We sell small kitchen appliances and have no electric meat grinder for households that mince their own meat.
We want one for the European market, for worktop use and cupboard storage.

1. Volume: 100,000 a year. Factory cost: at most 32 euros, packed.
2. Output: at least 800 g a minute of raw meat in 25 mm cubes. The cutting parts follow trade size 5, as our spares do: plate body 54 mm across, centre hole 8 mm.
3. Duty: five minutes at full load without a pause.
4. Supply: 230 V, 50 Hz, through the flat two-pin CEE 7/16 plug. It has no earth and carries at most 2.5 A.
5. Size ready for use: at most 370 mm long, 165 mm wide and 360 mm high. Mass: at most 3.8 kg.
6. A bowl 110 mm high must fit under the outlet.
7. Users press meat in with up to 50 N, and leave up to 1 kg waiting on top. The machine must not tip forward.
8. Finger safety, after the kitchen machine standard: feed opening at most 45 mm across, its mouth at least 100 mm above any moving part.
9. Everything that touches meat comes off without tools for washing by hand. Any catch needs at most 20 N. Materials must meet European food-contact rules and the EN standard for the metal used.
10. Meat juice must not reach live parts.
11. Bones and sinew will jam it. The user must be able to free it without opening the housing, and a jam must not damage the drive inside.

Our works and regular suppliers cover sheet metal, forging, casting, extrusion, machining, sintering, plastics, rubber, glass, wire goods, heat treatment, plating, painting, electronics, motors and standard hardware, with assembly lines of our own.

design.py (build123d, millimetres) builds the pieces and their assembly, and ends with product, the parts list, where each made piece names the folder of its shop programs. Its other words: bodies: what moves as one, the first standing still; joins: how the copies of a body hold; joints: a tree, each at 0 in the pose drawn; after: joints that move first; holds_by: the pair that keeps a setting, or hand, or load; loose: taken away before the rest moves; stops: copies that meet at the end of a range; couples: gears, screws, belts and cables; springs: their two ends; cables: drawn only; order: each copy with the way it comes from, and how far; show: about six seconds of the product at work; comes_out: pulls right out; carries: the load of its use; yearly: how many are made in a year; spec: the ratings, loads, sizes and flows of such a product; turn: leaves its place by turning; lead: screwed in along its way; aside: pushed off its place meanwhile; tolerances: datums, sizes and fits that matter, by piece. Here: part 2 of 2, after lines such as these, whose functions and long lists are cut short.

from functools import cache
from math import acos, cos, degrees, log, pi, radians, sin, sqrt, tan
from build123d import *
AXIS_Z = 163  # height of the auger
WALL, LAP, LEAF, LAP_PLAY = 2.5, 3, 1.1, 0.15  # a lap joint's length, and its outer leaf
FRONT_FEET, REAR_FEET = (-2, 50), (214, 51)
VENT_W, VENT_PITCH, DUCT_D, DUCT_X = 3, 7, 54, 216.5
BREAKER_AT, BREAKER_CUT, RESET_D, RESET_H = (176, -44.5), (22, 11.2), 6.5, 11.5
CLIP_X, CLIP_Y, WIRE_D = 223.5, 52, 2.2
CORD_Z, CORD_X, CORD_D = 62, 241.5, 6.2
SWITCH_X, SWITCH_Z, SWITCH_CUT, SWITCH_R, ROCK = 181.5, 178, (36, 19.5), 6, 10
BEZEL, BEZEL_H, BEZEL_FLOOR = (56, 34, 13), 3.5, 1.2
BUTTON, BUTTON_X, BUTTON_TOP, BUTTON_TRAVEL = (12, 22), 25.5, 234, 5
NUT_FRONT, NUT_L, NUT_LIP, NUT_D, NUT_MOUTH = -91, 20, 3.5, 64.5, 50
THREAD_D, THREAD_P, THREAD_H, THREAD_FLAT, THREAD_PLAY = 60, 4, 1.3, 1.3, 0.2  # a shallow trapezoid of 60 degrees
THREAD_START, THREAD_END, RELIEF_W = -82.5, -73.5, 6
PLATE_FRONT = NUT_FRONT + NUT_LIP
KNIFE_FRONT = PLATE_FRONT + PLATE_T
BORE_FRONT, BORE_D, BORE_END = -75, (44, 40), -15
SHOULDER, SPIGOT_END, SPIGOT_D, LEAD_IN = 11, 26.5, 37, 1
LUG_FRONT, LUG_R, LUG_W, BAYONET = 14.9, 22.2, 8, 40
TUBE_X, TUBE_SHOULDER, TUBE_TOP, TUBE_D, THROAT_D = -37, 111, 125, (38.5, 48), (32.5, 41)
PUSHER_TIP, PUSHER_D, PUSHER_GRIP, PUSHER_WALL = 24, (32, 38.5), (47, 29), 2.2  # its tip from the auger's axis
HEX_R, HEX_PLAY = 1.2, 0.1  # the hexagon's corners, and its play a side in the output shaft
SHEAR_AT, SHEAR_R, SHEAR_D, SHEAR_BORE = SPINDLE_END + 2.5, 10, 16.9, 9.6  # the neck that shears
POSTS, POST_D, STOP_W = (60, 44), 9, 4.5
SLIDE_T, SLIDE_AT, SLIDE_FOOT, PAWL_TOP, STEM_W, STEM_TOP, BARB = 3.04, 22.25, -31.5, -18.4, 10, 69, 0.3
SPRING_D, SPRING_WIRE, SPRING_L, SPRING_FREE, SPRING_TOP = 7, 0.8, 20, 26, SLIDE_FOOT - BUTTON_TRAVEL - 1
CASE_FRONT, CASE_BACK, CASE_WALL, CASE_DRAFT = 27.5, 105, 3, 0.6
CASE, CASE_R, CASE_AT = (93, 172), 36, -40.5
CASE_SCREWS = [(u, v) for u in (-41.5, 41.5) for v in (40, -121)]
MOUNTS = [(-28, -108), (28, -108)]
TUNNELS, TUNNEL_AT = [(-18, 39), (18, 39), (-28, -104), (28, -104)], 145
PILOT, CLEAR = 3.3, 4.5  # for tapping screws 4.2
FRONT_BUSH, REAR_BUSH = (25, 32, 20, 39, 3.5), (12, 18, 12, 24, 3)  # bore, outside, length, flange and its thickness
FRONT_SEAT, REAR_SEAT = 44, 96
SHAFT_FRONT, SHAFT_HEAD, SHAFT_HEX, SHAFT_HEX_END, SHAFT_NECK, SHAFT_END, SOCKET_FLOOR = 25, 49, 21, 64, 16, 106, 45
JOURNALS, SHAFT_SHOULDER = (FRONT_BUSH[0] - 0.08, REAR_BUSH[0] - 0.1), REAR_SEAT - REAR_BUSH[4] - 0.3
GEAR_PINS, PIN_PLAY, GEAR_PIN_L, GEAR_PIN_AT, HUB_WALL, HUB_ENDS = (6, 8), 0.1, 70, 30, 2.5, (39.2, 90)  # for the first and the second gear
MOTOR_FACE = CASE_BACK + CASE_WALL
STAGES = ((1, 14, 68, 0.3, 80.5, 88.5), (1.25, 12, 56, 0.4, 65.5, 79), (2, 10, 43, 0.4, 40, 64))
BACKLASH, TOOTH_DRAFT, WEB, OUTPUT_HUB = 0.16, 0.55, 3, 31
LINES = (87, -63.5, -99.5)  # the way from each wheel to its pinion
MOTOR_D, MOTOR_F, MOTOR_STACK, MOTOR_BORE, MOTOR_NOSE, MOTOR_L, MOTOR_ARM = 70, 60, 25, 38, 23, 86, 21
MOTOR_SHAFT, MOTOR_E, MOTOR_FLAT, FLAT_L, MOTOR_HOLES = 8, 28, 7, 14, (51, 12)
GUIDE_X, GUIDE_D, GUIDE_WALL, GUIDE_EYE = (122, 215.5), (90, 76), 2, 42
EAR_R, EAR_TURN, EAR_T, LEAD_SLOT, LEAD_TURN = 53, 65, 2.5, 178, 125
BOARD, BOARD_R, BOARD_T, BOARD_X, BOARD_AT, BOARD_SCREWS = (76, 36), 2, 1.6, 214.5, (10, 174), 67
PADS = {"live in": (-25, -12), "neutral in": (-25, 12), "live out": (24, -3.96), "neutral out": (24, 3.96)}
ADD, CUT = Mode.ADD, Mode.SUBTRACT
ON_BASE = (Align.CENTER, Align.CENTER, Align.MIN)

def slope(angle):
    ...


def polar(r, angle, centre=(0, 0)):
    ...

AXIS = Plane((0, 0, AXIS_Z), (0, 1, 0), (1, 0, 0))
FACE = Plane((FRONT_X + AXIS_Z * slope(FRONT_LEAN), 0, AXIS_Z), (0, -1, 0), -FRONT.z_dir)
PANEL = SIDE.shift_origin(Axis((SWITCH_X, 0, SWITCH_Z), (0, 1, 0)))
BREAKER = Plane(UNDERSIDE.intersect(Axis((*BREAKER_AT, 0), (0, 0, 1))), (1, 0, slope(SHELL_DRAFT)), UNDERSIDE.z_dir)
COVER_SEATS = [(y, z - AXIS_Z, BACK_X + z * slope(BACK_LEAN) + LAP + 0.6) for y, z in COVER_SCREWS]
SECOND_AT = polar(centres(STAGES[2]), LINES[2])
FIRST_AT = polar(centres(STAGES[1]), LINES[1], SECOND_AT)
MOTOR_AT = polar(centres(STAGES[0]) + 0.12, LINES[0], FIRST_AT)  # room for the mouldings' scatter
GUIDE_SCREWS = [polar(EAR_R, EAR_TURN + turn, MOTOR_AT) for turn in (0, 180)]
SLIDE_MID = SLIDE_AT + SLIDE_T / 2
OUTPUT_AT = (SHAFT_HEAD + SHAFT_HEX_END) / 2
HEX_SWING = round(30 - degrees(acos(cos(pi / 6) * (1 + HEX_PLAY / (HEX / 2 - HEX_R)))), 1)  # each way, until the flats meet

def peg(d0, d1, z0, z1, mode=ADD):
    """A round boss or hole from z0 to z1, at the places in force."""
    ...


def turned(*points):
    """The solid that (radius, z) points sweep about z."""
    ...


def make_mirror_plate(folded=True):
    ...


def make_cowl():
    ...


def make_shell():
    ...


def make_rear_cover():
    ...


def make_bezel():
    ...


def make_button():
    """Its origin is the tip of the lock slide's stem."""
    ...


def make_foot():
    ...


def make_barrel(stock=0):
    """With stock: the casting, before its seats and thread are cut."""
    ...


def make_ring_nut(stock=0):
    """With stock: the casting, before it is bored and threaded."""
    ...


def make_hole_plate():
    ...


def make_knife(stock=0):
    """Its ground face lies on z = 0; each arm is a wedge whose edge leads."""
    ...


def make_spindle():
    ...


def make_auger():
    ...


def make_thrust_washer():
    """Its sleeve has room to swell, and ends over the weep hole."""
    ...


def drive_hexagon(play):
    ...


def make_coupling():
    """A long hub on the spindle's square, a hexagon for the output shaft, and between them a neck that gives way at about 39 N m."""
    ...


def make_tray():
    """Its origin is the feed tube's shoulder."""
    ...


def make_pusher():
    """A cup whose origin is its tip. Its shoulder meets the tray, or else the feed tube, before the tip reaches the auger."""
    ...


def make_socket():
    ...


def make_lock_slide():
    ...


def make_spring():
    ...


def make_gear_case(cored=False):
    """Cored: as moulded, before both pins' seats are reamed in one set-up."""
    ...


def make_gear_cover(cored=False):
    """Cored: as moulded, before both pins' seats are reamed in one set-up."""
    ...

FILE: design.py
def lead_slot():
    """The motor's six leads leave the air guide here, one behind the other."""
    with BuildPart() as slot:
        with BuildSketch(Plane.XY.offset(GUIDE_X[0])), PolarLocations(GUIDE_D[0] / 2, 1, LEAD_TURN):
            Rectangle(20, WIRE_D + 1.6)
        extrude(amount=LEAD_SLOT - GUIDE_X[0], taper=0.6)
        peg(*[d + 2 * GUIDE_WALL for d in GUIDE_D], *GUIDE_X, Mode.INTERSECT)
    return slot.part

def make_air_guide():
    """It shrouds the fan, which drives all its air forward over commutator, coils and stator; the air leaves by the belly."""
    front, back = GUIDE_X
    with BuildPart() as guide:
        peg(*[d + 2 * GUIDE_WALL for d in GUIDE_D], front, back)
        fillet(guide.edges().group_by(Axis.Z)[-1], 3)
        with BuildSketch(Plane.XY.offset(front)):
            SlotCenterToCenter(2 * EAR_R, 12, rotation=EAR_TURN)
            with PolarLocations(EAR_R, 2, EAR_TURN):
                Circle(CLEAR / 2, mode=CUT)
        extrude(amount=EAR_T)
        with BuildPart(mode=CUT) as room:
            peg(*GUIDE_D, front, back - GUIDE_WALL)
            fillet(room.edges().group_by(Axis.Z)[-1], 1)
        peg(DUCT_D + 7.4, DUCT_D + 7.2, back, back + 4)  # a collar takes the rear cover's duct
        peg(DUCT_D + 3.6, DUCT_D + 4.6, back, back + 4, CUT)
        peg(GUIDE_EYE, GUIDE_EYE + 0.4, back - GUIDE_WALL, back, CUT)
        add(lead_slot(), mode=CUT)
    return guide.part


def gear_outline(module, teeth, shift, z, less=0):
    """Involute teeth of 20 degrees with round roots, the first on x; less draws the whole outline in, for draft."""
    pitch = module * teeth / 2
    base, tip, root = pitch * cos(radians(20)), pitch + module * min(1 + shift, 1.3) - less, pitch - module * (1.25 - shift) - less
    involute = lambda r: tan(acos(base / r)) - acos(base / r)
    half = lambda r: degrees((module * (pi / 2 + 2 * shift * slope(20)) - BACKLASH * module / 2) / (2 * pitch) + involute(pitch) - involute(r) - less / base)
    foot = max(base, root + module / 3)
    radii = [foot + (tip - foot) * (i / 4) ** 1.5 for i in range(5)]
    with BuildLine() as tooth:
        up = Spline(*[polar(r, -half(r)) for r in radii])
        down = Spline(*[polar(r, half(r)) for r in radii[::-1]])
        Line(up @ 1, down @ 0)
        ThreePointArc(down @ 1, polar(root, 180 / teeth), polar(foot, 360 / teeth - half(foot)))
    return Face(Wire([Location((0, 0, z), 360 * i / teeth) * edge for i in range(teeth) for edge in tooth.edges()]))


def wheel(stage, draft):
    """A toothed rim on a web, fullest at its front face."""
    module, _, teeth, shift, front, back = stage
    rim, mid = module * (teeth - 2.5 - 2 * shift) - 2 * max(WEB, 1.8 * module), (front + back) / 2
    with BuildPart() as part:
        loft([gear_outline(module, teeth, -shift, z, (z - mid) * slope(draft)) for z in (front, back)], ruled=True)
        peg(rim + 0.4, rim, front, mid - WEB / 2, CUT)
        peg(rim - 0.4, rim, mid + WEB / 2, back, CUT)
    return part.part


def double_gear(stage, next_stage, pin, draft, cored):
    """The wheel of one stage with the pinion of the next, on one hub; cored: as moulded, before the bore is reamed."""
    module, teeth, _, shift, front, back = next_stage
    web, hub = (stage[4] + stage[5] - WEB) / 2, pin + 2 * HUB_WALL
    with BuildPart() as gear:
        add(wheel(stage, draft))
        loft([gear_outline(module, teeth, shift, z, ((front + back) / 2 - z) * slope(TOOTH_DRAFT)) for z in (front - 0.4, web)], ruled=True)
        peg(hub - 0.5, hub + 0.4, HUB_ENDS[0], web)
        peg(hub + 0.4, hub - 0.1, web, HUB_ENDS[1])
        if cored:
            peg(pin - 0.2, pin - 1.2, HUB_ENDS[0], HUB_ENDS[1] - 2.5, CUT)
        else:
            peg(pin + PIN_PLAY, pin + PIN_PLAY, *HUB_ENDS, CUT)
    return gear.part


def make_first_gear(cored=False):
    return double_gear(STAGES[0], STAGES[1], GEAR_PINS[0], 0, cored)


def make_second_gear(cored=False):
    return double_gear(STAGES[1], STAGES[2], GEAR_PINS[1], TOOTH_DRAFT, cored)


def make_output_shaft():
    head, journal, shoulder = JOURNALS[0] / 2, JOURNALS[1] / 2, SHAFT_SHOULDER
    with BuildPart() as shaft:
        add(turned((0, SHAFT_FRONT), (head - 0.5, SHAFT_FRONT), (head, SHAFT_FRONT + 0.5), (head, SHAFT_HEAD), (SHAFT_NECK / 2 + 2, SHAFT_HEAD), (SHAFT_NECK / 2 + 2, SHAFT_HEX_END),
                   (SHAFT_NECK / 2, SHAFT_HEX_END + 4), (SHAFT_NECK / 2, shoulder), (journal, shoulder), (journal, SHAFT_END - 0.5), (journal - 0.5, SHAFT_END), (0, SHAFT_END)))
        with BuildSketch(Plane.XY.offset(SHAFT_HEAD)):
            RegularPolygon(SHAFT_HEX / 2, 6, major_radius=False)
        extrude(amount=SHAFT_HEX_END - SHAFT_HEAD)
        extrude(Pos(Z=SHAFT_FRONT) * drive_hexagon(HEX_PLAY), SOCKET_FLOOR - SHAFT_FRONT, mode=CUT)
    return shaft.part


def make_output_gear():
    """Its origin is the middle of the shaft's hexagon."""
    front, back = FRONT_SEAT + FRONT_BUSH[4] + 0.2, STAGES[2][5]
    with BuildPart() as gear, Locations((0, 0, -OUTPUT_AT)):
        add(wheel(STAGES[2], TOOTH_DRAFT))
        peg(OUTPUT_HUB - 0.2, OUTPUT_HUB, front, front + 4)
        peg(OUTPUT_HUB, OUTPUT_HUB - 0.4, front + 4, back)
        add(make_output_shaft(), mode=CUT)
    return gear.part


def make_pinion():
    module, teeth, _, shift, *_ = STAGES[0]
    with BuildPart() as pinion:
        extrude(gear_outline(module, teeth, shift, 0), FLAT_L)
        with BuildSketch():  # pressed on the motor's shaft and its flat
            Circle(MOTOR_SHAFT / 2 - 0.015)
            with Locations((MOTOR_FLAT - MOTOR_SHAFT / 2, 0)):
                Rectangle(5, 10, align=(Align.MIN, Align.CENTER), mode=CUT)
        extrude(amount=FLAT_L, mode=CUT)
    return pinion.part


def make_board():
    with BuildPart() as board:
        with BuildSketch():
            RectangleRounded(*BOARD, BOARD_R)
            with GridLocations(BOARD_SCREWS, 1, 2, 1):
                Circle(1.6, mode=CUT)
            for name, place in PADS.items():  # solder pads for the cord, pins of a plug for the motor
                with Locations(place):
                    Circle(0.85 if "out" in name else 0.7, mode=CUT)
        extrude(amount=BOARD_T)
    return board.part


# ---- Bought parts

def make_screw(d, length, head, high):
    with BuildPart() as screw:
        peg(head, head, 0, high)
        fillet(screw.edges().sort_by(Axis.Z)[-1], high / 2)
        with Locations((0, 0, high)):  # cross recess
            for turn in (0, 90):
                Box(d, d / 5, high, rotation=(0, 0, turn), mode=CUT)
        peg(d, d, 0.8 * d - length, 0)
        peg(d / 5 if d != 4 else 3.9, d, -length, 0.8 * d - length)
    return screw.part


def make_wave_washer():
    return turned((2.15, 0), (4.5, 0), (4.5, 0.5), (2.15, 0.5))


def make_bush(bore, outside, length, flange, thick):
    with BuildPart() as bush:
        peg(outside, outside, thick - length, 0)
        peg(flange, flange, 0, thick)
        peg(bore, bore, -length, thick, CUT)
        rims = bush.edges().filter_by(GeomType.CIRCLE).group_by(Axis.Z)
        chamfer(rims[0] + rims[-1], 0.4)
    return bush.part


def make_gear_pin(d):
    with BuildPart() as pin:
        peg(d, d, 0, GEAR_PIN_L)
        chamfer(pin.edges().filter_by(GeomType.CIRCLE), 0.4)
    return pin.part


def make_motor_bridges():
    low = -MOTOR_NOSE - MOTOR_STACK
    with BuildPart() as bridges:
        with Locations((0, 0, -2.5), (0, 0, 2.5 - MOTOR_L)):
            Box(MOTOR_F, MOTOR_ARM, 5)
        with GridLocations(MOTOR_F - 9, 1, 2, 1):
            for start, end in ((-MOTOR_NOSE, 0), (-MOTOR_L, low)):  # legs down to the stack
                with Locations((0, 0, start)):
                    Box(9, MOTOR_ARM, end - start, align=ON_BASE)
            peg(7, 7, -MOTOR_L - 3, -MOTOR_L)
        with Locations((0, 0, -4), (0, 0, -MOTOR_L - 2)):
            Cylinder(MOTOR_ARM / 2 - 0.5, 8)  # bearing seats
        with Locations((0, 0, 2.5 - MOTOR_L)):
            Box(16, MOTOR_D * 0.9, 5)
        with Locations((0, 0, 12 - MOTOR_L)):
            with GridLocations(1, MOTOR_D * 0.64, 1, 2):
                Box(11, MOTOR_D * 0.26, 14)  # brush holders
            with GridLocations(1, MOTOR_D * 0.92, 1, 2):
                Box(7, MOTOR_D * 0.04, 9)
        with GridLocations(*MOTOR_HOLES, 2, 2):
            peg(4, 4, -10, 0, CUT)
        peg(MOTOR_SHAFT + 0.2, MOTOR_SHAFT + 0.2, -2 * MOTOR_L, 0, CUT)
    return bridges.part


def make_motor_coils():
    with BuildPart() as coils:
        with BuildSketch(Plane.XY.offset(-MOTOR_NOSE - MOTOR_STACK - 0.2 * MOTOR_D)):
            Circle(MOTOR_D * 0.42)
            Circle(MOTOR_BORE / 2 + 2, mode=CUT)
            Rectangle(MOTOR_D, MOTOR_ARM + 2, mode=CUT)
        extrude(amount=MOTOR_STACK + 0.4 * MOTOR_D)
        fillet(coils.edges().group_by(Axis.Z)[0] + coils.edges().group_by(Axis.Z)[-1], 1.5)
        with Locations((0, 0, -MOTOR_NOSE - MOTOR_STACK / 2)):
            Box(MOTOR_D * 0.4, MOTOR_D, MOTOR_STACK, mode=CUT)  # the poles go through
    return coils.part


def make_motor_stator():
    with BuildPart() as stator:
        with BuildSketch(Plane.XY.offset(-MOTOR_NOSE)):
            Circle(MOTOR_D / 2)
            Rectangle(MOTOR_F, MOTOR_D, mode=Mode.INTERSECT)
            Circle(MOTOR_BORE / 2, mode=CUT)
        extrude(amount=-MOTOR_STACK)
        add(make_motor_coils(), mode=CUT)
    return stator.part


def make_motor_protector():
    with BuildPart() as protector:
        with Locations((0, MOTOR_D * 0.42 + 2, -MOTOR_NOSE - MOTOR_STACK - 7)):
            Box(18, 4, 8)
        fillet(protector.edges().filter_by(Axis.X), 1)
    return protector.part


def make_motor_rotor():
    with BuildPart() as rotor:
        peg(MOTOR_SHAFT, MOTOR_SHAFT, -MOTOR_L - 20, MOTOR_E)
        with Locations((MOTOR_FLAT, 0, MOTOR_E - FLAT_L / 2)):
            Box(MOTOR_SHAFT, MOTOR_SHAFT, FLAT_L, mode=CUT)
        with Locations((0, 0, -MOTOR_NOSE - MOTOR_STACK / 2)):
            Cylinder(MOTOR_BORE / 2 - 0.5, MOTOR_STACK)
            Cylinder(MOTOR_BORE * 0.42, MOTOR_STACK + 0.26 * MOTOR_D)  # winding heads
        with Locations((0, 0, 14 - MOTOR_L)):
            Cylinder(MOTOR_D * 0.17, 16)  # commutator
        with Locations((0, 0, -MOTOR_L - 13)):
            Cylinder(MOTOR_SHAFT, 11)
            with PolarLocations(MOTOR_D * 0.24, 9):
                Box(MOTOR_D * 0.36, 1.5, 10)  # fan
        with Locations((0, 0, -MOTOR_L - 8.5)):
            Cylinder(MOTOR_D * 0.42, 1.5)
    return rotor.part


SWITCH_TABS = {(way, pole): (10 * way, 5 * pole, -24) for way in (-1, 0, 1) for pole in (-1, 1)}


def make_switch_body():
    length, width = SWITCH_CUT
    with BuildPart() as body:
        for grow, amount in ((3, 1.6), (-0.3, -18)):
            with BuildSketch():
                RectangleRounded(length + grow, width + grow, SWITCH_R + grow / 2)
            extrude(amount=amount)
        with BuildSketch(Plane.XZ):  # snap wedges, behind the shell's wall
            end, grip = length / 2 - 0.3, BEZEL_FLOOR + WALL
            Polygon((end, -grip), (end + 0.9, -grip - 0.1), (end, -12), align=None)
            mirror(about=Plane.YZ)
        extrude(amount=3, both=True)
        with BuildSketch(Plane.XY.offset(-7)):
            RectangleRounded(length - 1.6, width - 1.6, SWITCH_R - 0.8)
        extrude(amount=10, mode=CUT)
        Cylinder(1.05, width - 0.8, rotation=(90, 0, 0), mode=CUT)
        with Locations(*[(x, y, z + 2) for x, y, z in SWITCH_TABS.values()]):
            Box(0.8, 6.3, 8)
    return body.part

def make_switch_rocker():
    length, width = SWITCH_CUT[0] - 2.6, SWITCH_CUT[1] - 2.1
    with BuildPart() as rocker:
        with BuildSketch(Plane.XY.offset(-4.1)):
            RectangleRounded(length, width, SWITCH_R - 0.6)
        extrude(amount=10)
        with BuildSketch(Plane.XZ):
            Polygon((0, 2.4), (length / 2, 5), (length / 2, -4.1), (-length / 2, -4.1), (-length / 2, 5), align=None)
            Circle(length / 2, mode=Mode.INTERSECT)
        extrude(amount=width, both=True, mode=Mode.INTERSECT)
        Cylinder(1, SWITCH_CUT[1] - 0.9, rotation=(90, 0, 0))
    return rocker.part

def make_breaker_body():
    length, width = BREAKER_CUT
    with BuildPart() as body:
        with BuildSketch():
            RectangleRounded(length + 3, width + 3, 1.5)
        extrude(amount=-2)
        peg(RESET_D + 3, RESET_D + 3, -7, -2)
        Box(length - 0.3, width - 0.3, 26, align=ON_BASE)
        with BuildSketch(Plane.XZ):  # snap wedges, behind the belly's wall
            end = length / 2 - 0.3
            Polygon((end, WALL), (end + 0.9, WALL + 0.1), (end, 11), align=None)
            mirror(about=Plane.YZ)
        extrude(amount=3, both=True)
        with Locations((0, 0, 26)), GridLocations(14, 1, 2, 1):
            Box(0.8, 6.3, 8, align=ON_BASE)
        peg(RESET_D + 0.1, RESET_D + 0.1, -7, 0, CUT)
    return body.part


def make_breaker_button():
    with BuildPart() as button:
        peg(RESET_D, RESET_D, -RESET_H, 0)
        fillet(button.edges().sort_by(Axis.Z)[0], 1.5)
    return button.part


def make_strain_relief():
    with BuildPart() as bushing:
        peg(10.9, 10.9, -2.4, 0)
        peg(9.3, 12.1, -9, -2.4)  # snaps behind the panel
        Box(20, 9.8, 30, mode=Mode.INTERSECT)
        with BuildSketch():
            Circle(14.1 / 2)
            Rectangle(15, 12.4, mode=Mode.INTERSECT)
        extrude(amount=6)
        fillet(bushing.faces().sort_by(Axis.Z)[-1].edges(), 0.8)
        peg(6, 6, -9, 6, CUT)
        with Locations((0, 0, -9)):
            Box(20, 0.3, 9, align=ON_BASE, mode=CUT)
    return bushing.part


def make_plug():
    """Europlug, CEE 7/16."""
    with BuildPart() as plug:
        for z, w, flat, h in ((0, 18, 13, 6.85), (19, 18, 13, 6.85), (34, 9, 5.5, 5)):
            with BuildSketch(Plane.XY.offset(z)) as outline:
                Polygon((-w, 0), (-flat, -h), (flat, -h), (w, 0), (flat, h), (-flat, h), align=None)
                fillet(outline.vertices(), 2)
        loft(ruled=True)
        peg(9.5, 8, 34, 52)
        with GridLocations(18.6, 1, 2, 1):
            peg(4, 4, -19, 0)
        fillet(plug.edges().group_by(Axis.Z)[0], 1.4)
    return plug.part


# ---- Places

def on_axis(at, z, turn=0, flip=False):
    """A place in the drive; flipped pieces point forward."""
    return AXIS.location * Pos(*at, z) * Rot(180 * flip, 0, 0) * Rot(0, 0, turn)


def point(at, z):
    return tuple(on_axis(at, z).position)


def in_mesh(stage, line, wheel_turn):
    """The turn of a pinion that lies on that line from its wheel."""
    return line + 180 + (180 + (line - wheel_turn) * stage[2]) / stage[1]


SECOND_TURN = in_mesh(STAGES[2], LINES[2], 0)
FIRST_TURN = in_mesh(STAGES[1], LINES[1], SECOND_TURN)
MOTOR_TURN = in_mesh(STAGES[0], LINES[0], FIRST_TURN)
HEAD = AXIS.location
MOTOR = on_axis(MOTOR_AT, MOTOR_FACE, 90, True)
ROTOR = on_axis(MOTOR_AT, MOTOR_FACE, -MOTOR_TURN, True)
SWITCH = PANEL.offset(BEZEL_FLOOR).location
PCB = Plane((BOARD_X + BOARD_T, *BOARD_AT), (0, -1, 0), (-1, 0, 0)).location
PLUG = Plane((175, 125, 6.85), (0, 1, 0), (1, 0, 0)).location
MOTOR_SCREWS = [(MOTOR_AT[0] + u * MOTOR_HOLES[1] / 2, MOTOR_AT[1] + v * MOTOR_HOLES[0] / 2) for u in (-1, 1) for v in (-1, 1)]

if __name__ == "__main__":
    long_screw, screw, motor_screw = make_screw(4.2, 22, 8, 3.4), make_screw(4.2, 16, 8, 3.4), make_screw(4, 10, 8, 3.1)
    small_screw, foot, washer = make_screw(2.9, 9.5, 5.5, 2.4), make_foot(), make_wave_washer()
    assembly = Compound(children=[
        Location() * make_cowl(),  # Cowl-1
        Location() * make_shell(),  # Shell-1
        Location() * make_rear_cover(),  # Rear cover-1
        FACE.location * make_mirror_plate(),  # Mirror plate-1
        PANEL.location * make_bezel(),  # Bezel-1
        SWITCH * make_switch_body(),  # Switch body-1
        SWITCH * make_switch_rocker(),  # Switch rocker-1
        BREAKER.location * make_breaker_body(),  # Breaker body-1
        BREAKER.location * make_breaker_button(),  # Breaker button-1
        Pos(SLIDE_MID, 0, AXIS_Z + STEM_TOP) * make_button(),  # Release button-1
        *[Pos(x, s * y) * foot for x, y in (FRONT_FEET, REAR_FEET) for s in (-1, 1)],  # Foot
        HEAD * make_barrel(),  # Barrel-1
        Pos(TUBE_X, 0, AXIS_Z + TUBE_SHOULDER) * make_tray(),  # Tray-1
        Pos(TUBE_X, 0, AXIS_Z + PUSHER_TIP) * make_pusher(),  # Pusher-1
        on_axis((0, 0), NUT_FRONT) * make_ring_nut(),  # Ring nut-1
        on_axis((0, 0), PLATE_FRONT) * make_hole_plate(),  # Hole plate-1
        on_axis((0, 0), KNIFE_FRONT) * make_knife(),  # Knife-1
        HEAD * make_auger(),  # Auger-1
        HEAD * make_spindle(),  # Spindle-1
        HEAD * make_thrust_washer(),  # Thrust washer-1
        HEAD * make_coupling(),  # Shear coupling-1
        on_axis((0, 0), SHEAR_AT) * washer,  # Coupling washer-1
        on_axis((0, 0), SHEAR_AT + 0.5) * make_screw(4, 8, 8, 3.1),  # Coupling screw-1
        HEAD * make_socket(),  # Socket-1
        on_axis((0, 0), SLIDE_AT) * make_lock_slide(),  # Lock slide-1
        Pos(SLIDE_MID, 0, AXIS_Z + SPRING_TOP - SPRING_L) * make_spring(),  # Lock spring-1
        HEAD * make_gear_case(),  # Gear case-1
        HEAD * make_gear_cover(),  # Gear cover-1
        on_axis((0, 0), FRONT_SEAT) * make_bush(*FRONT_BUSH),  # Front bush-1
        on_axis((0, 0), REAR_SEAT, flip=True) * make_bush(*REAR_BUSH),  # Rear bush-1
        on_axis(FIRST_AT, GEAR_PIN_AT) * make_gear_pin(GEAR_PINS[0]),  # Gear pin-1
        on_axis(SECOND_AT, GEAR_PIN_AT) * make_gear_pin(GEAR_PINS[1]),  # Second gear pin-1
        HEAD * make_output_shaft(),  # Output shaft-1
        on_axis((0, 0), OUTPUT_AT) * make_output_gear(),  # Output gear-1
        on_axis(SECOND_AT, 0, SECOND_TURN) * make_second_gear(),  # Second gear-1
        on_axis(FIRST_AT, 0, FIRST_TURN) * make_first_gear(),  # First gear-1
        ROTOR * Pos(Z=MOTOR_E - FLAT_L) * make_pinion(),  # Pinion-1
        MOTOR * make_motor_bridges(),  # Motor bridges-1
        MOTOR * make_motor_stator(),  # Motor stator-1
        MOTOR * make_motor_coils(),  # Motor coils-1
        MOTOR * make_motor_protector(),  # Motor thermal protector-1
        ROTOR * make_motor_rotor(),  # Motor rotor-1
        *[on_axis(at, CASE_BACK, flip=True) * washer for at in MOTOR_SCREWS],  # Spring washer
        *[on_axis(at, CASE_BACK - 0.5, flip=True) * motor_screw for at in MOTOR_SCREWS],  # Motor screw
        on_axis(MOTOR_AT, 0) * make_air_guide(),  # Air guide-1
        *[on_axis(at, GUIDE_X[0] + EAR_T) * screw for at in GUIDE_SCREWS],  # Guide screw
        *[on_axis((u * POSTS[0] / 2, v * POSTS[1] / 2), CASE_FRONT + CASE_WALL) * long_screw for u in (-1, 1) for v in (-1, 1)],  # Socket screw
        *[on_axis(at, CASE_FRONT + CASE_WALL) * screw for at in MOUNTS],  # Mounting screw
        *[on_axis(at, MOTOR_FACE) * screw for at in CASE_SCREWS],  # Case screw
        *[on_axis(at, TUNNEL_AT + 3) * screw for at in TUNNELS],  # Housing screw
        *[on_axis((u, v), seat + 2.3) * small_screw for u, v, seat in COVER_SEATS],  # Cover screw
        PCB * make_board(),  # Suppression board-1
        *[PCB * Pos(s * BOARD_SCREWS / 2, 0, BOARD_T) * small_screw for s in (-1, 1)],  # Board screw
        on_axis((0, CORD_Z - AXIS_Z), CORD_X - 4) * make_strain_relief(),  # Strain relief-1
        PLUG * make_plug(),  # Mains plug-1
    ])

X = (1, 0, 0)
MOTOR_UNIT = "universal motor 230 V, 400 W, 70 x 25 stator, shaft 8, with fan and self-holding thermal protector 130 C"  # once tripped, it stays open until the mains is switched off
SWITCH_UNIT = "rocker switch ON-OFF-ON, 2-pole, 250 V 10 A, cut-out 36 x 19.5"
BREAKER_UNIT = "thermal overload breaker 250 V 2 A, push to reset, snap-in, cut-out 22 x 11.2"
GREY, WHITE = "#9b9da8 plastic", "#e9e9e4 plastic"


def made(name, material, finish, **more):
    return {name: {"folder": name.lower().replace(" ", "_"), "material": material, "finish": finish, **more}}


def bought(unit, material, finish, grams, **more):
    return {"bought": unit, "material": material, "finish": finish, "grams": grams, **more}


def copies(name, count):
    return [f"{name}-{i + 1}" for i in range(count)]


def put(names, way, travel):
    return {"put": names if isinstance(names, list) else [names], "from": way, "travel": travel}


def at(place, *xyz):
    return tuple((place * Pos(*xyz)).position)


def wire(colour, *stations, d=WIRE_D):
    return {"d": d, "finish": colour + " plastic", "through": [["housing", *station] for station in stations]}


def pad(name, way):
    return at(PCB, *PADS[name], BOARD_T), (way, 0, 0)


def tab(throw, pole, way):
    return at(SWITCH, *SWITCH_TABS[throw, pole]), (0, way, 0)


def coil(side, x, way):
    return at(MOTOR, x, side * MOTOR_D * 0.31, -MOTOR_NOSE - MOTOR_STACK - 0.2 * MOTOR_D), (way, 0, 0)


def protector(side, way):
    return at(MOTOR, 9 * side, MOTOR_D * 0.42 + 2, -MOTOR_NOSE - MOTOR_STACK - 7), (0, 0, way)


def lead(place, way):
    """One of the places in the air guide's slot; way 1 leads out."""
    return point(polar(GUIDE_D[0] / 2 - 3, LEAD_TURN, MOTOR_AT), LEAD_SLOT - 2 - 3 * place), (0, *polar(way, LEAD_TURN))


def breaker(side, way):
    return at(BREAKER.location, 7 * side, 0, 32), (0, 0, way)


def clip(depth):
    return (CLIP_X + depth, CLIP_Y, AXIS_Z + MOTOR_AT[1]), UP


def brush(side):
    return at(MOTOR, -5.5, side * MOTOR_D * 0.38, 12 - MOTOR_L), (0, 0, -1)


FORE, AFT, UP, DOWN = (-1, 0, 0), X, (0, 0, 1), (0, 0, -1)
CORD_END = (CORD_X - 16, 0, CORD_Z)
CENTRE = point((0, 0), 0)
SEAT_ZONES = (((0, 0), 0.26), (SECOND_AT, 0.08), (FIRST_AT, 0.08))  # what a corrected mould holds at the bush, and one set-up at the pins

product = {
    "name": "Electric meat grinder", "yearly": 100000,
    "pieces": {
        **made("Cowl", "ABS V0", GREY), **made("Shell", "ABS V0", WHITE), **made("Rear cover", "ABS V0", GREY),
        **made("Mirror plate", "stainless steel 430", "polished stainless steel", set=True),
        **made("Bezel", "ABS V0", GREY), **made("Release button", "ABS", GREY), **made("Foot", "rubber EPDM", "black rubber"),
        **made("Barrel", "aluminium AlSi12(Fe)", "polished aluminium"), **made("Ring nut", "aluminium AlSi12(Fe)", "polished aluminium"),
        **made("Tray", "aluminium AlSi12(Fe)", "polished aluminium"), **made("Auger", "aluminium AlSi12(Fe)", "aluminium"),
        **made("Hole plate", "stainless steel 420", "stainless steel"), **made("Knife", "stainless steel 420", "stainless steel"),
        **made("Spindle", "stainless steel 420", "stainless steel"), **made("Pusher", "PP", WHITE),
        **made("Thrust washer", "PA6", WHITE), **made("Shear coupling", "acetal (POM)", WHITE), **made("Socket", "PA6-GF30", WHITE),
        **made("Lock slide", "steel DC01", "zinc steel"), **made("Lock spring", "stainless steel 304", "stainless steel"),
        **made("Gear case", "PA6-GF30", "black plastic"), **made("Gear cover", "PA6-GF30 V0", "black plastic"), **made("Air guide", "PP V0", "black plastic"),
        **made("Output shaft", "case-hardening steel 16MnCr5", "nickel"), **made("Output gear", "acetal (POM)", WHITE),
        **made("Second gear", "PA6-GF30", "#e6dcb8 plastic"), **made("First gear", "acetal (POM)", WHITE), **made("Pinion", "alloy steel 42CrMo4", "blackened steel"),
        **made("Suppression board", "FR4", "green"),
        "Front bush": bought("flanged sintered bush 25 x 32 x 20, flange 39 x 3.5", "sintered bronze SINT-A50, oil-soaked", "bronze, brass-coloured", 50),
        "Rear bush": bought("flanged sintered bush 12 x 18 x 12, flange 24 x 3", "sintered bronze SINT-A50, oil-soaked", "bronze, brass-coloured", 15),
        "Gear pin": bought("hardened and ground pin 6 m6 x 70, DIN 6325", "hardened steel, 60 HRC", "ground steel", 15.5),
        "Second gear pin": bought("hardened and ground pin 8 m6 x 70, DIN 6325", "hardened steel, 60 HRC", "ground steel", 27.5),
        "Motor bridges": bought(MOTOR_UNIT, "aluminium", "aluminium", 107, threads=[
            {"male": False, "d": 4, "pitch": 0.7, "from": tuple(p.position), "to": at(p, 0, 0, -10)} for p in GridLocations(*MOTOR_HOLES, 2, 2)]),
        "Motor stator": bought(MOTOR_UNIT, "silicon steel", "grey steel", 271), "Motor coils": bought(MOTOR_UNIT, "copper", "copper", 114),
        "Motor rotor": bought(MOTOR_UNIT, "steel", "steel", 328), "Motor thermal protector": bought(MOTOR_UNIT, "PBT", WHITE, 3),
        "Switch body": bought(SWITCH_UNIT, "pa66", "black plastic", 14), "Switch rocker": bought(SWITCH_UNIT, "pa66", "black plastic", 4),
        "Breaker body": bought(BREAKER_UNIT, "pa66", "black plastic", 12), "Breaker button": bought(BREAKER_UNIT, "pa66", "#8a1c24 plastic", 0.5),
        "Strain relief": bought("strain relief bushing, hole 11.1 x 10, round cord 6", "pa6", "black plastic", 1.2),
        "Mains plug": bought("mains plug CEE 7/16, 2.5 A, on 1.2 m cord 2 x 0.75 mm2", "pvc", "black plastic", 80),
        "Socket screw": {"bought": "TAPPING 4.2x22"}, **{name + " screw": {"bought": "TAPPING 4.2x16"} for name in ("Mounting", "Case", "Guide", "Housing")},
        **{name + " screw": {"bought": "TAPPING 2.9x9.5"} for name in ("Board", "Cover")}, "Motor screw": {"bought": "ISO7045 M4x10"}, "Spring washer": {"bought": "DIN137 M4"},
        "Coupling screw": {"bought": "ISO7045 M4x8", "finish": "stainless steel"}, "Coupling washer": {"bought": "DIN137 M4", "finish": "stainless steel"},
    },
    "bodies": {
        "housing": [], "rocker": ["Switch rocker-1"], "reset": ["Breaker button-1"], "lock": ["Lock slide-1", "Release button-1"],
        "rotor": ["Motor rotor-1", "Pinion-1"], "first gear": ["First gear-1"], "second gear": ["Second gear-1"],
        "output": ["Output shaft-1", "Output gear-1"],  # its two bushes take the tooth force; the coupling floats in its hexagon and passes torque only
        "auger": ["Shear coupling-1", "Coupling washer-1", "Coupling screw-1", "Spindle-1", "Auger-1", "Thrust washer-1", "Knife-1"],
        "head": ["Barrel-1", "Hole plate-1"], "nut": ["Ring nut-1"], "tray": ["Tray-1"], "pusher": ["Pusher-1"],
    },
    "joins": [
        ["Mirror plate-1", "Cowl-1", "stake"],  # six tabs, folded over behind the wall
        ["Switch body-1", "Shell-1", "snap"], ["Breaker body-1", "Shell-1", "snap"], ["Strain relief-1", "Rear cover-1", "snap"], ["Release button-1", "Lock slide-1", "press"],
        *[[foot, piece, "press"] for foot, piece in zip(copies("Foot", 4), ("Cowl-1", "Cowl-1", "Shell-1", "Shell-1"))],
        *[[part, "Gear case-1", "press"] for part in ("Front bush-1", "Gear pin-1", "Second gear pin-1")], ["Rear bush-1", "Gear cover-1", "press"],
        ["Pinion-1", "Motor rotor-1", "press"], ["Output gear-1", "Output shaft-1", "overmould"], ["Auger-1", "Spindle-1", "overmould"],  # the auger is die cast on
    ],
    "joints": [
        {"name": "switch", "type": "hinge", "on": "housing", "moves": "rocker", "at": at(SWITCH, 0, 0, 0), "axis": tuple(PANEL.y_dir), "range": [-ROCK, ROCK], "holds_by": ["Switch rocker-1", "Switch body-1"]},
        {"name": "reset", "type": "slide", "on": "housing", "moves": "reset", "at": tuple(BREAKER.origin), "axis": tuple(-BREAKER.z_dir), "range": [0, 3], "holds_by": ["Breaker button-1", "Breaker body-1"]},
        {"name": "motor", "type": "hinge", "on": "housing", "moves": "rotor", "at": point(MOTOR_AT, MOTOR_FACE), "axis": X},
        {"name": "first gear", "type": "hinge", "on": "housing", "moves": "first gear", "at": point(FIRST_AT, 60), "axis": X},
        {"name": "second gear", "type": "hinge", "on": "housing", "moves": "second gear", "at": point(SECOND_AT, 60), "axis": X},
        {"name": "output", "type": "hinge", "on": "housing", "moves": "output", "at": point((0, 0), FRONT_SEAT), "axis": X},
        # The output shaft carries the auger round, once the hexagon's play is taken up and its flats meet
        {"name": "auger", "type": "hinge", "on": "output", "moves": "auger", "at": point((0, 0), BORE_END), "axis": X, "range": [-HEX_SWING, HEX_SWING]},
        {"name": "release", "type": "slide", "on": "housing", "moves": "lock", "at": point((0, 0), SLIDE_MID), "axis": DOWN, "range": [0, BUTTON_TRAVEL]},
        {"name": "bayonet", "type": "hinge", "on": "housing", "moves": "head", "at": point((0, 0), SHOULDER), "axis": X, "range": [0, BAYONET],
         "after": {"release": BUTTON_TRAVEL}, "holds_by": ["Lock slide-1", "Barrel-1"]},  # at the far stop the head also pulls out
        {"name": "ring nut", "type": "screw", "on": "head", "moves": "nut", "at": point((0, 0), THREAD_END), "axis": X, "pitch": THREAD_P, "range": [-1080, 0], "comes_out": True},
        {"name": "tray", "type": "slide", "on": "head", "moves": "tray", "at": point((0, TUBE_TOP), TUBE_X), "axis": UP, "range": [0, 30], "loose": True},
        {"name": "pusher", "type": "turn-slide", "on": "tray", "moves": "pusher", "at": point((0, TUBE_TOP), TUBE_X), "axis": UP, "range": [0, 110], "loose": True},
    ],
    "stops": [
        *[{"joint": "auger", "at": end, "between": ["Shear coupling-1", "Output shaft-1"]} for end in (-HEX_SWING, HEX_SWING)],
        {"joint": "release", "at": 0, "between": ["Lock slide-1", "Socket-1"]}, {"joint": "release", "at": BUTTON_TRAVEL, "between": ["Lock slide-1", "Socket-1"]},
        {"joint": "bayonet", "at": 0, "between": ["Barrel-1", "Socket-1"]}, {"joint": "bayonet", "at": BAYONET, "between": ["Barrel-1", "Socket-1"]},
    ],
    "couples": [
        {"follows": follows, "drive": drive, "ratio": -stage[1] / stage[2], "between": between} for stage, follows, drive, between in zip(
            STAGES, ("first gear", "second gear", "output"), ("motor", "first gear", "second gear"),
            (["First gear-1", "Pinion-1"], ["Second gear-1", "First gear-1"], ["Output gear-1", "Second gear-1"]))],
    "springs": [{"copy": "Lock spring-1", "from": ["housing", point((0, SPRING_TOP - SPRING_L), SLIDE_MID)], "to": ["lock", point((0, SPRING_TOP), SLIDE_MID)]}],

    # Live: board (fuse, filter), breaker, protector, field coil, switch, brushes, switch, field coil, board, neutral. The links cross the brushes for reverse.
    # Class II, with no earth: plastic gears and a plastic case part the motor from all metal that can be touched.
    "cables": [
        wire("black", (CORD_END, AFT), ((CORD_X + 5, 0, CORD_Z), AFT), ((285, 55, 25), (0, 1, -0.7)), ((262, 120, 7), (-1, 0.4, 0)), (at(PLUG, 0, 0, 52), FORE), d=CORD_D - 0.2),
        wire("brown", (CORD_END, FORE), ((219, 12, 73), (0, 1, 0.5)), ((225, 50, 88), (0, 0.3, 1)), clip(2), ((224, 53, 135), (-0.3, 0, 1)), ((205, 52, 161), (-1, -1, 0.3)), pad("live in", 1)),
        wire("blue", (CORD_END, FORE), ((222, 12, 74), (0, 1, 0.5)), ((228, 49, 88), (0, 0.3, 1)), clip(4.5), ((226, 55, 145), (-0.2, 0, 1)), ((205, 52, 184), (-1, -1, 0.3)), pad("neutral in", 1)),
        # The board's plug has 100 mm of slack, to be joined with the cover off; it lies on top of the air guide
        wire("brown", pad("live out", -1), ((150, 12, 174), FORE), ((140, -4, 170), (0, -1, 0)), ((170, -28, 156), (1, -0.4, -0.6)), ((186, -45, 110), DOWN), breaker(1, -1)),
        wire("brown", breaker(-1, 1), ((163, -43, 130), UP), ((161, -26, 157), (0, 1, 0)), lead(5, -1), protector(-1, -1)),
        wire("brown", protector(1, -1), ((174, -16, 101), (0.6, 1, 0.2)), coil(1, 12, -1)),
        wire("red", coil(1, -12, 1), ((175, -7, 138), (-0.3, 0, 1)), lead(1, 1), tab(0, -1, -1)),
        wire("red", tab(0, 1, 1), ((174, -22, 172), (-0.4, 0.4, -1)), lead(2, -1), ((172, 12, 149), (0, 1, 0)), ((176, 35, 137), (0, 0.5, -1)), coil(-1, -9, -1)),
        wire("blue", coil(-1, -16, 1), ((172, 30, 144), (-0.5, -1, 0.7)), ((165, 10, 150), (0, -1, 0)), lead(4, 1), ((148, -8, 172), (-0.3, 1, 0.4)), ((160, 10, 180), AFT), pad("neutral out", 1)),
        wire("yellow", tab(-1, -1, 1), lead(0, -1), brush(1)),
        wire("white", tab(-1, 1, 1), ((168, -22, 170), (0, 0.4, -1)), lead(3, -1), ((169, 12, 152), (0.2, 1, 0)), ((180, 36, 138), (0.2, 0.5, -1)), brush(-1)),
        wire("yellow", tab(-1, -1, 1), tab(1, 1, -1)),
        wire("white", tab(-1, 1, 1), ((SWITCH_X, -28, SWITCH_Z + 9), AFT), tab(1, -1, -1)),
    ],
    "order": [
        put("Cowl-1", UP, 10), put("Mirror plate-1", tuple(FACE.z_dir), 20), put("Socket-1", AFT, 120),
        {"put": ["Lock slide-1"], "path": [(6, 0, 0), (0, 0, -16), (110, 0, 0)]}, put("Lock spring-1", AFT, 110),
        {"group": "case", "steps": [put("Gear case-1", AFT, 10), put(["Front bush-1", "Gear pin-1", "Second gear pin-1"], AFT, 80)]}, put("@case", AFT, 120),
        put(copies("Socket screw", 4) + copies("Mounting screw", 2), AFT, 110),
        {"group": "output", "steps": [put("Output shaft-1", AFT, 10), put("Output gear-1", AFT, 70)]}, put("@output", AFT, 100),  # the gear is moulded on
        put("Second gear-1", AFT, 80), put("First gear-1", AFT, 80),  # pins and teeth get 10 g of grease that suits plastics
        {"group": "drive", "steps": [
            put(["Motor bridges-1", "Motor stator-1", "Motor coils-1", "Motor thermal protector-1", "Motor rotor-1"], AFT, 10), put("Pinion-1", FORE, 30),
            put("Gear cover-1", FORE, 80), put(["Rear bush-1", *copies("Spring washer", 4)], FORE, 40), put(copies("Motor screw", 4), FORE, 40)]},
        put("@drive", AFT, 60), put(copies("Case screw", 4), AFT, 130), put("Air guide-1", AFT, 110), put(copies("Guide screw", 2), AFT, 110), put("Release button-1", UP, 30),
        put("Shell-1", AFT, 200), put("Bezel-1", tuple(PANEL.z_dir), 20), put(["Switch body-1", "Switch rocker-1"], tuple(PANEL.z_dir), 40),
        put(["Breaker body-1", "Breaker button-1"], DOWN, 40),  # switch and breaker are wired outside their cut-outs, then snapped in
        {"group": "back", "steps": [put("Rear cover-1", AFT, 10), put("Suppression board-1", FORE, 100), put(copies("Board screw", 2), FORE, 100), put("Strain relief-1", AFT, 30)]},
        put("@back", AFT, 120), put(copies("Cover screw", 4) + copies("Housing screw", 4), AFT, 130), put(copies("Foot", 4), DOWN, 20), put("Mains plug-1", UP, 20),
        # The barrel goes in tilted and is turned upright, while its lug cams the lock down
        {**put("Barrel-1", FORE, 50), "turn": {"at": CENTRE, "axis": X, "angle": BAYONET}, "aside": {name: (0, 0, -BUTTON_TRAVEL) for name in ("Lock slide-1", "Release button-1")}},
        {"group": "worm", "steps": [put("Spindle-1", AFT, 10), put("Auger-1", FORE, 110), put("Thrust washer-1", AFT, 40), put("Shear coupling-1", AFT, 40), put("Coupling washer-1", AFT, 30), put("Coupling screw-1", AFT, 40)]},
        put("@worm", FORE, 140), put("Knife-1", FORE, 20), put("Hole plate-1", FORE, 20),
        {"put": ["Ring nut-1"], "path": [(-3.25 * THREAD_P, 0, 0), (-20, 0, 0)], "lead": THREAD_P, "at": CENTRE}, put("Tray-1", UP, 30), put("Pusher-1", UP, 140),
    ],
    "show": [
        {"move": {"pusher.slide": 80}, "seconds": 0.5}, {"move": {"switch": -ROCK}, "seconds": 0.3}, {"move": {"motor": 72000, "pusher.slide": 0}, "seconds": 2.8, "steady": True}, {"move": {"switch": 0}, "seconds": 0.3},
        {"move": {"release": BUTTON_TRAVEL}, "seconds": 0.4}, {"move": {"bayonet": BAYONET}, "seconds": 0.9}, {"move": {"bayonet": 0}, "seconds": 0.9}, {"move": {"release": 0}, "seconds": 0.3},
    ],
    "carries": [{"on": ["Tray-1"], "newtons": 10}, {"on": ["Pusher-1"], "newtons": 50}],
    "spec": {
        "volts": 230, "watts": 400, "grams": 3350,
        "loads": [{"joint": joint, "newton_metres": 12} for joint in ("auger", "output")],
    },
    "tolerances": {
        "Gear case": {"datums": [[0, CASE_AT + CASE[1] / 2 + 2.3, CASE_BACK], [*SECOND_AT, 35], [*FIRST_AT, 35]], "features": [{"at": [*place, 35], "position": zone} for place, zone in SEAT_ZONES]},
        "Gear cover": {"datums": [[0, CASE_AT + CASE[1] / 2 + 2.3, CASE_BACK], [*SECOND_AT, 98], [*FIRST_AT, 98]], "features": [{"at": [*place, 98], "position": zone} for place, zone in SEAT_ZONES]},
    },
}
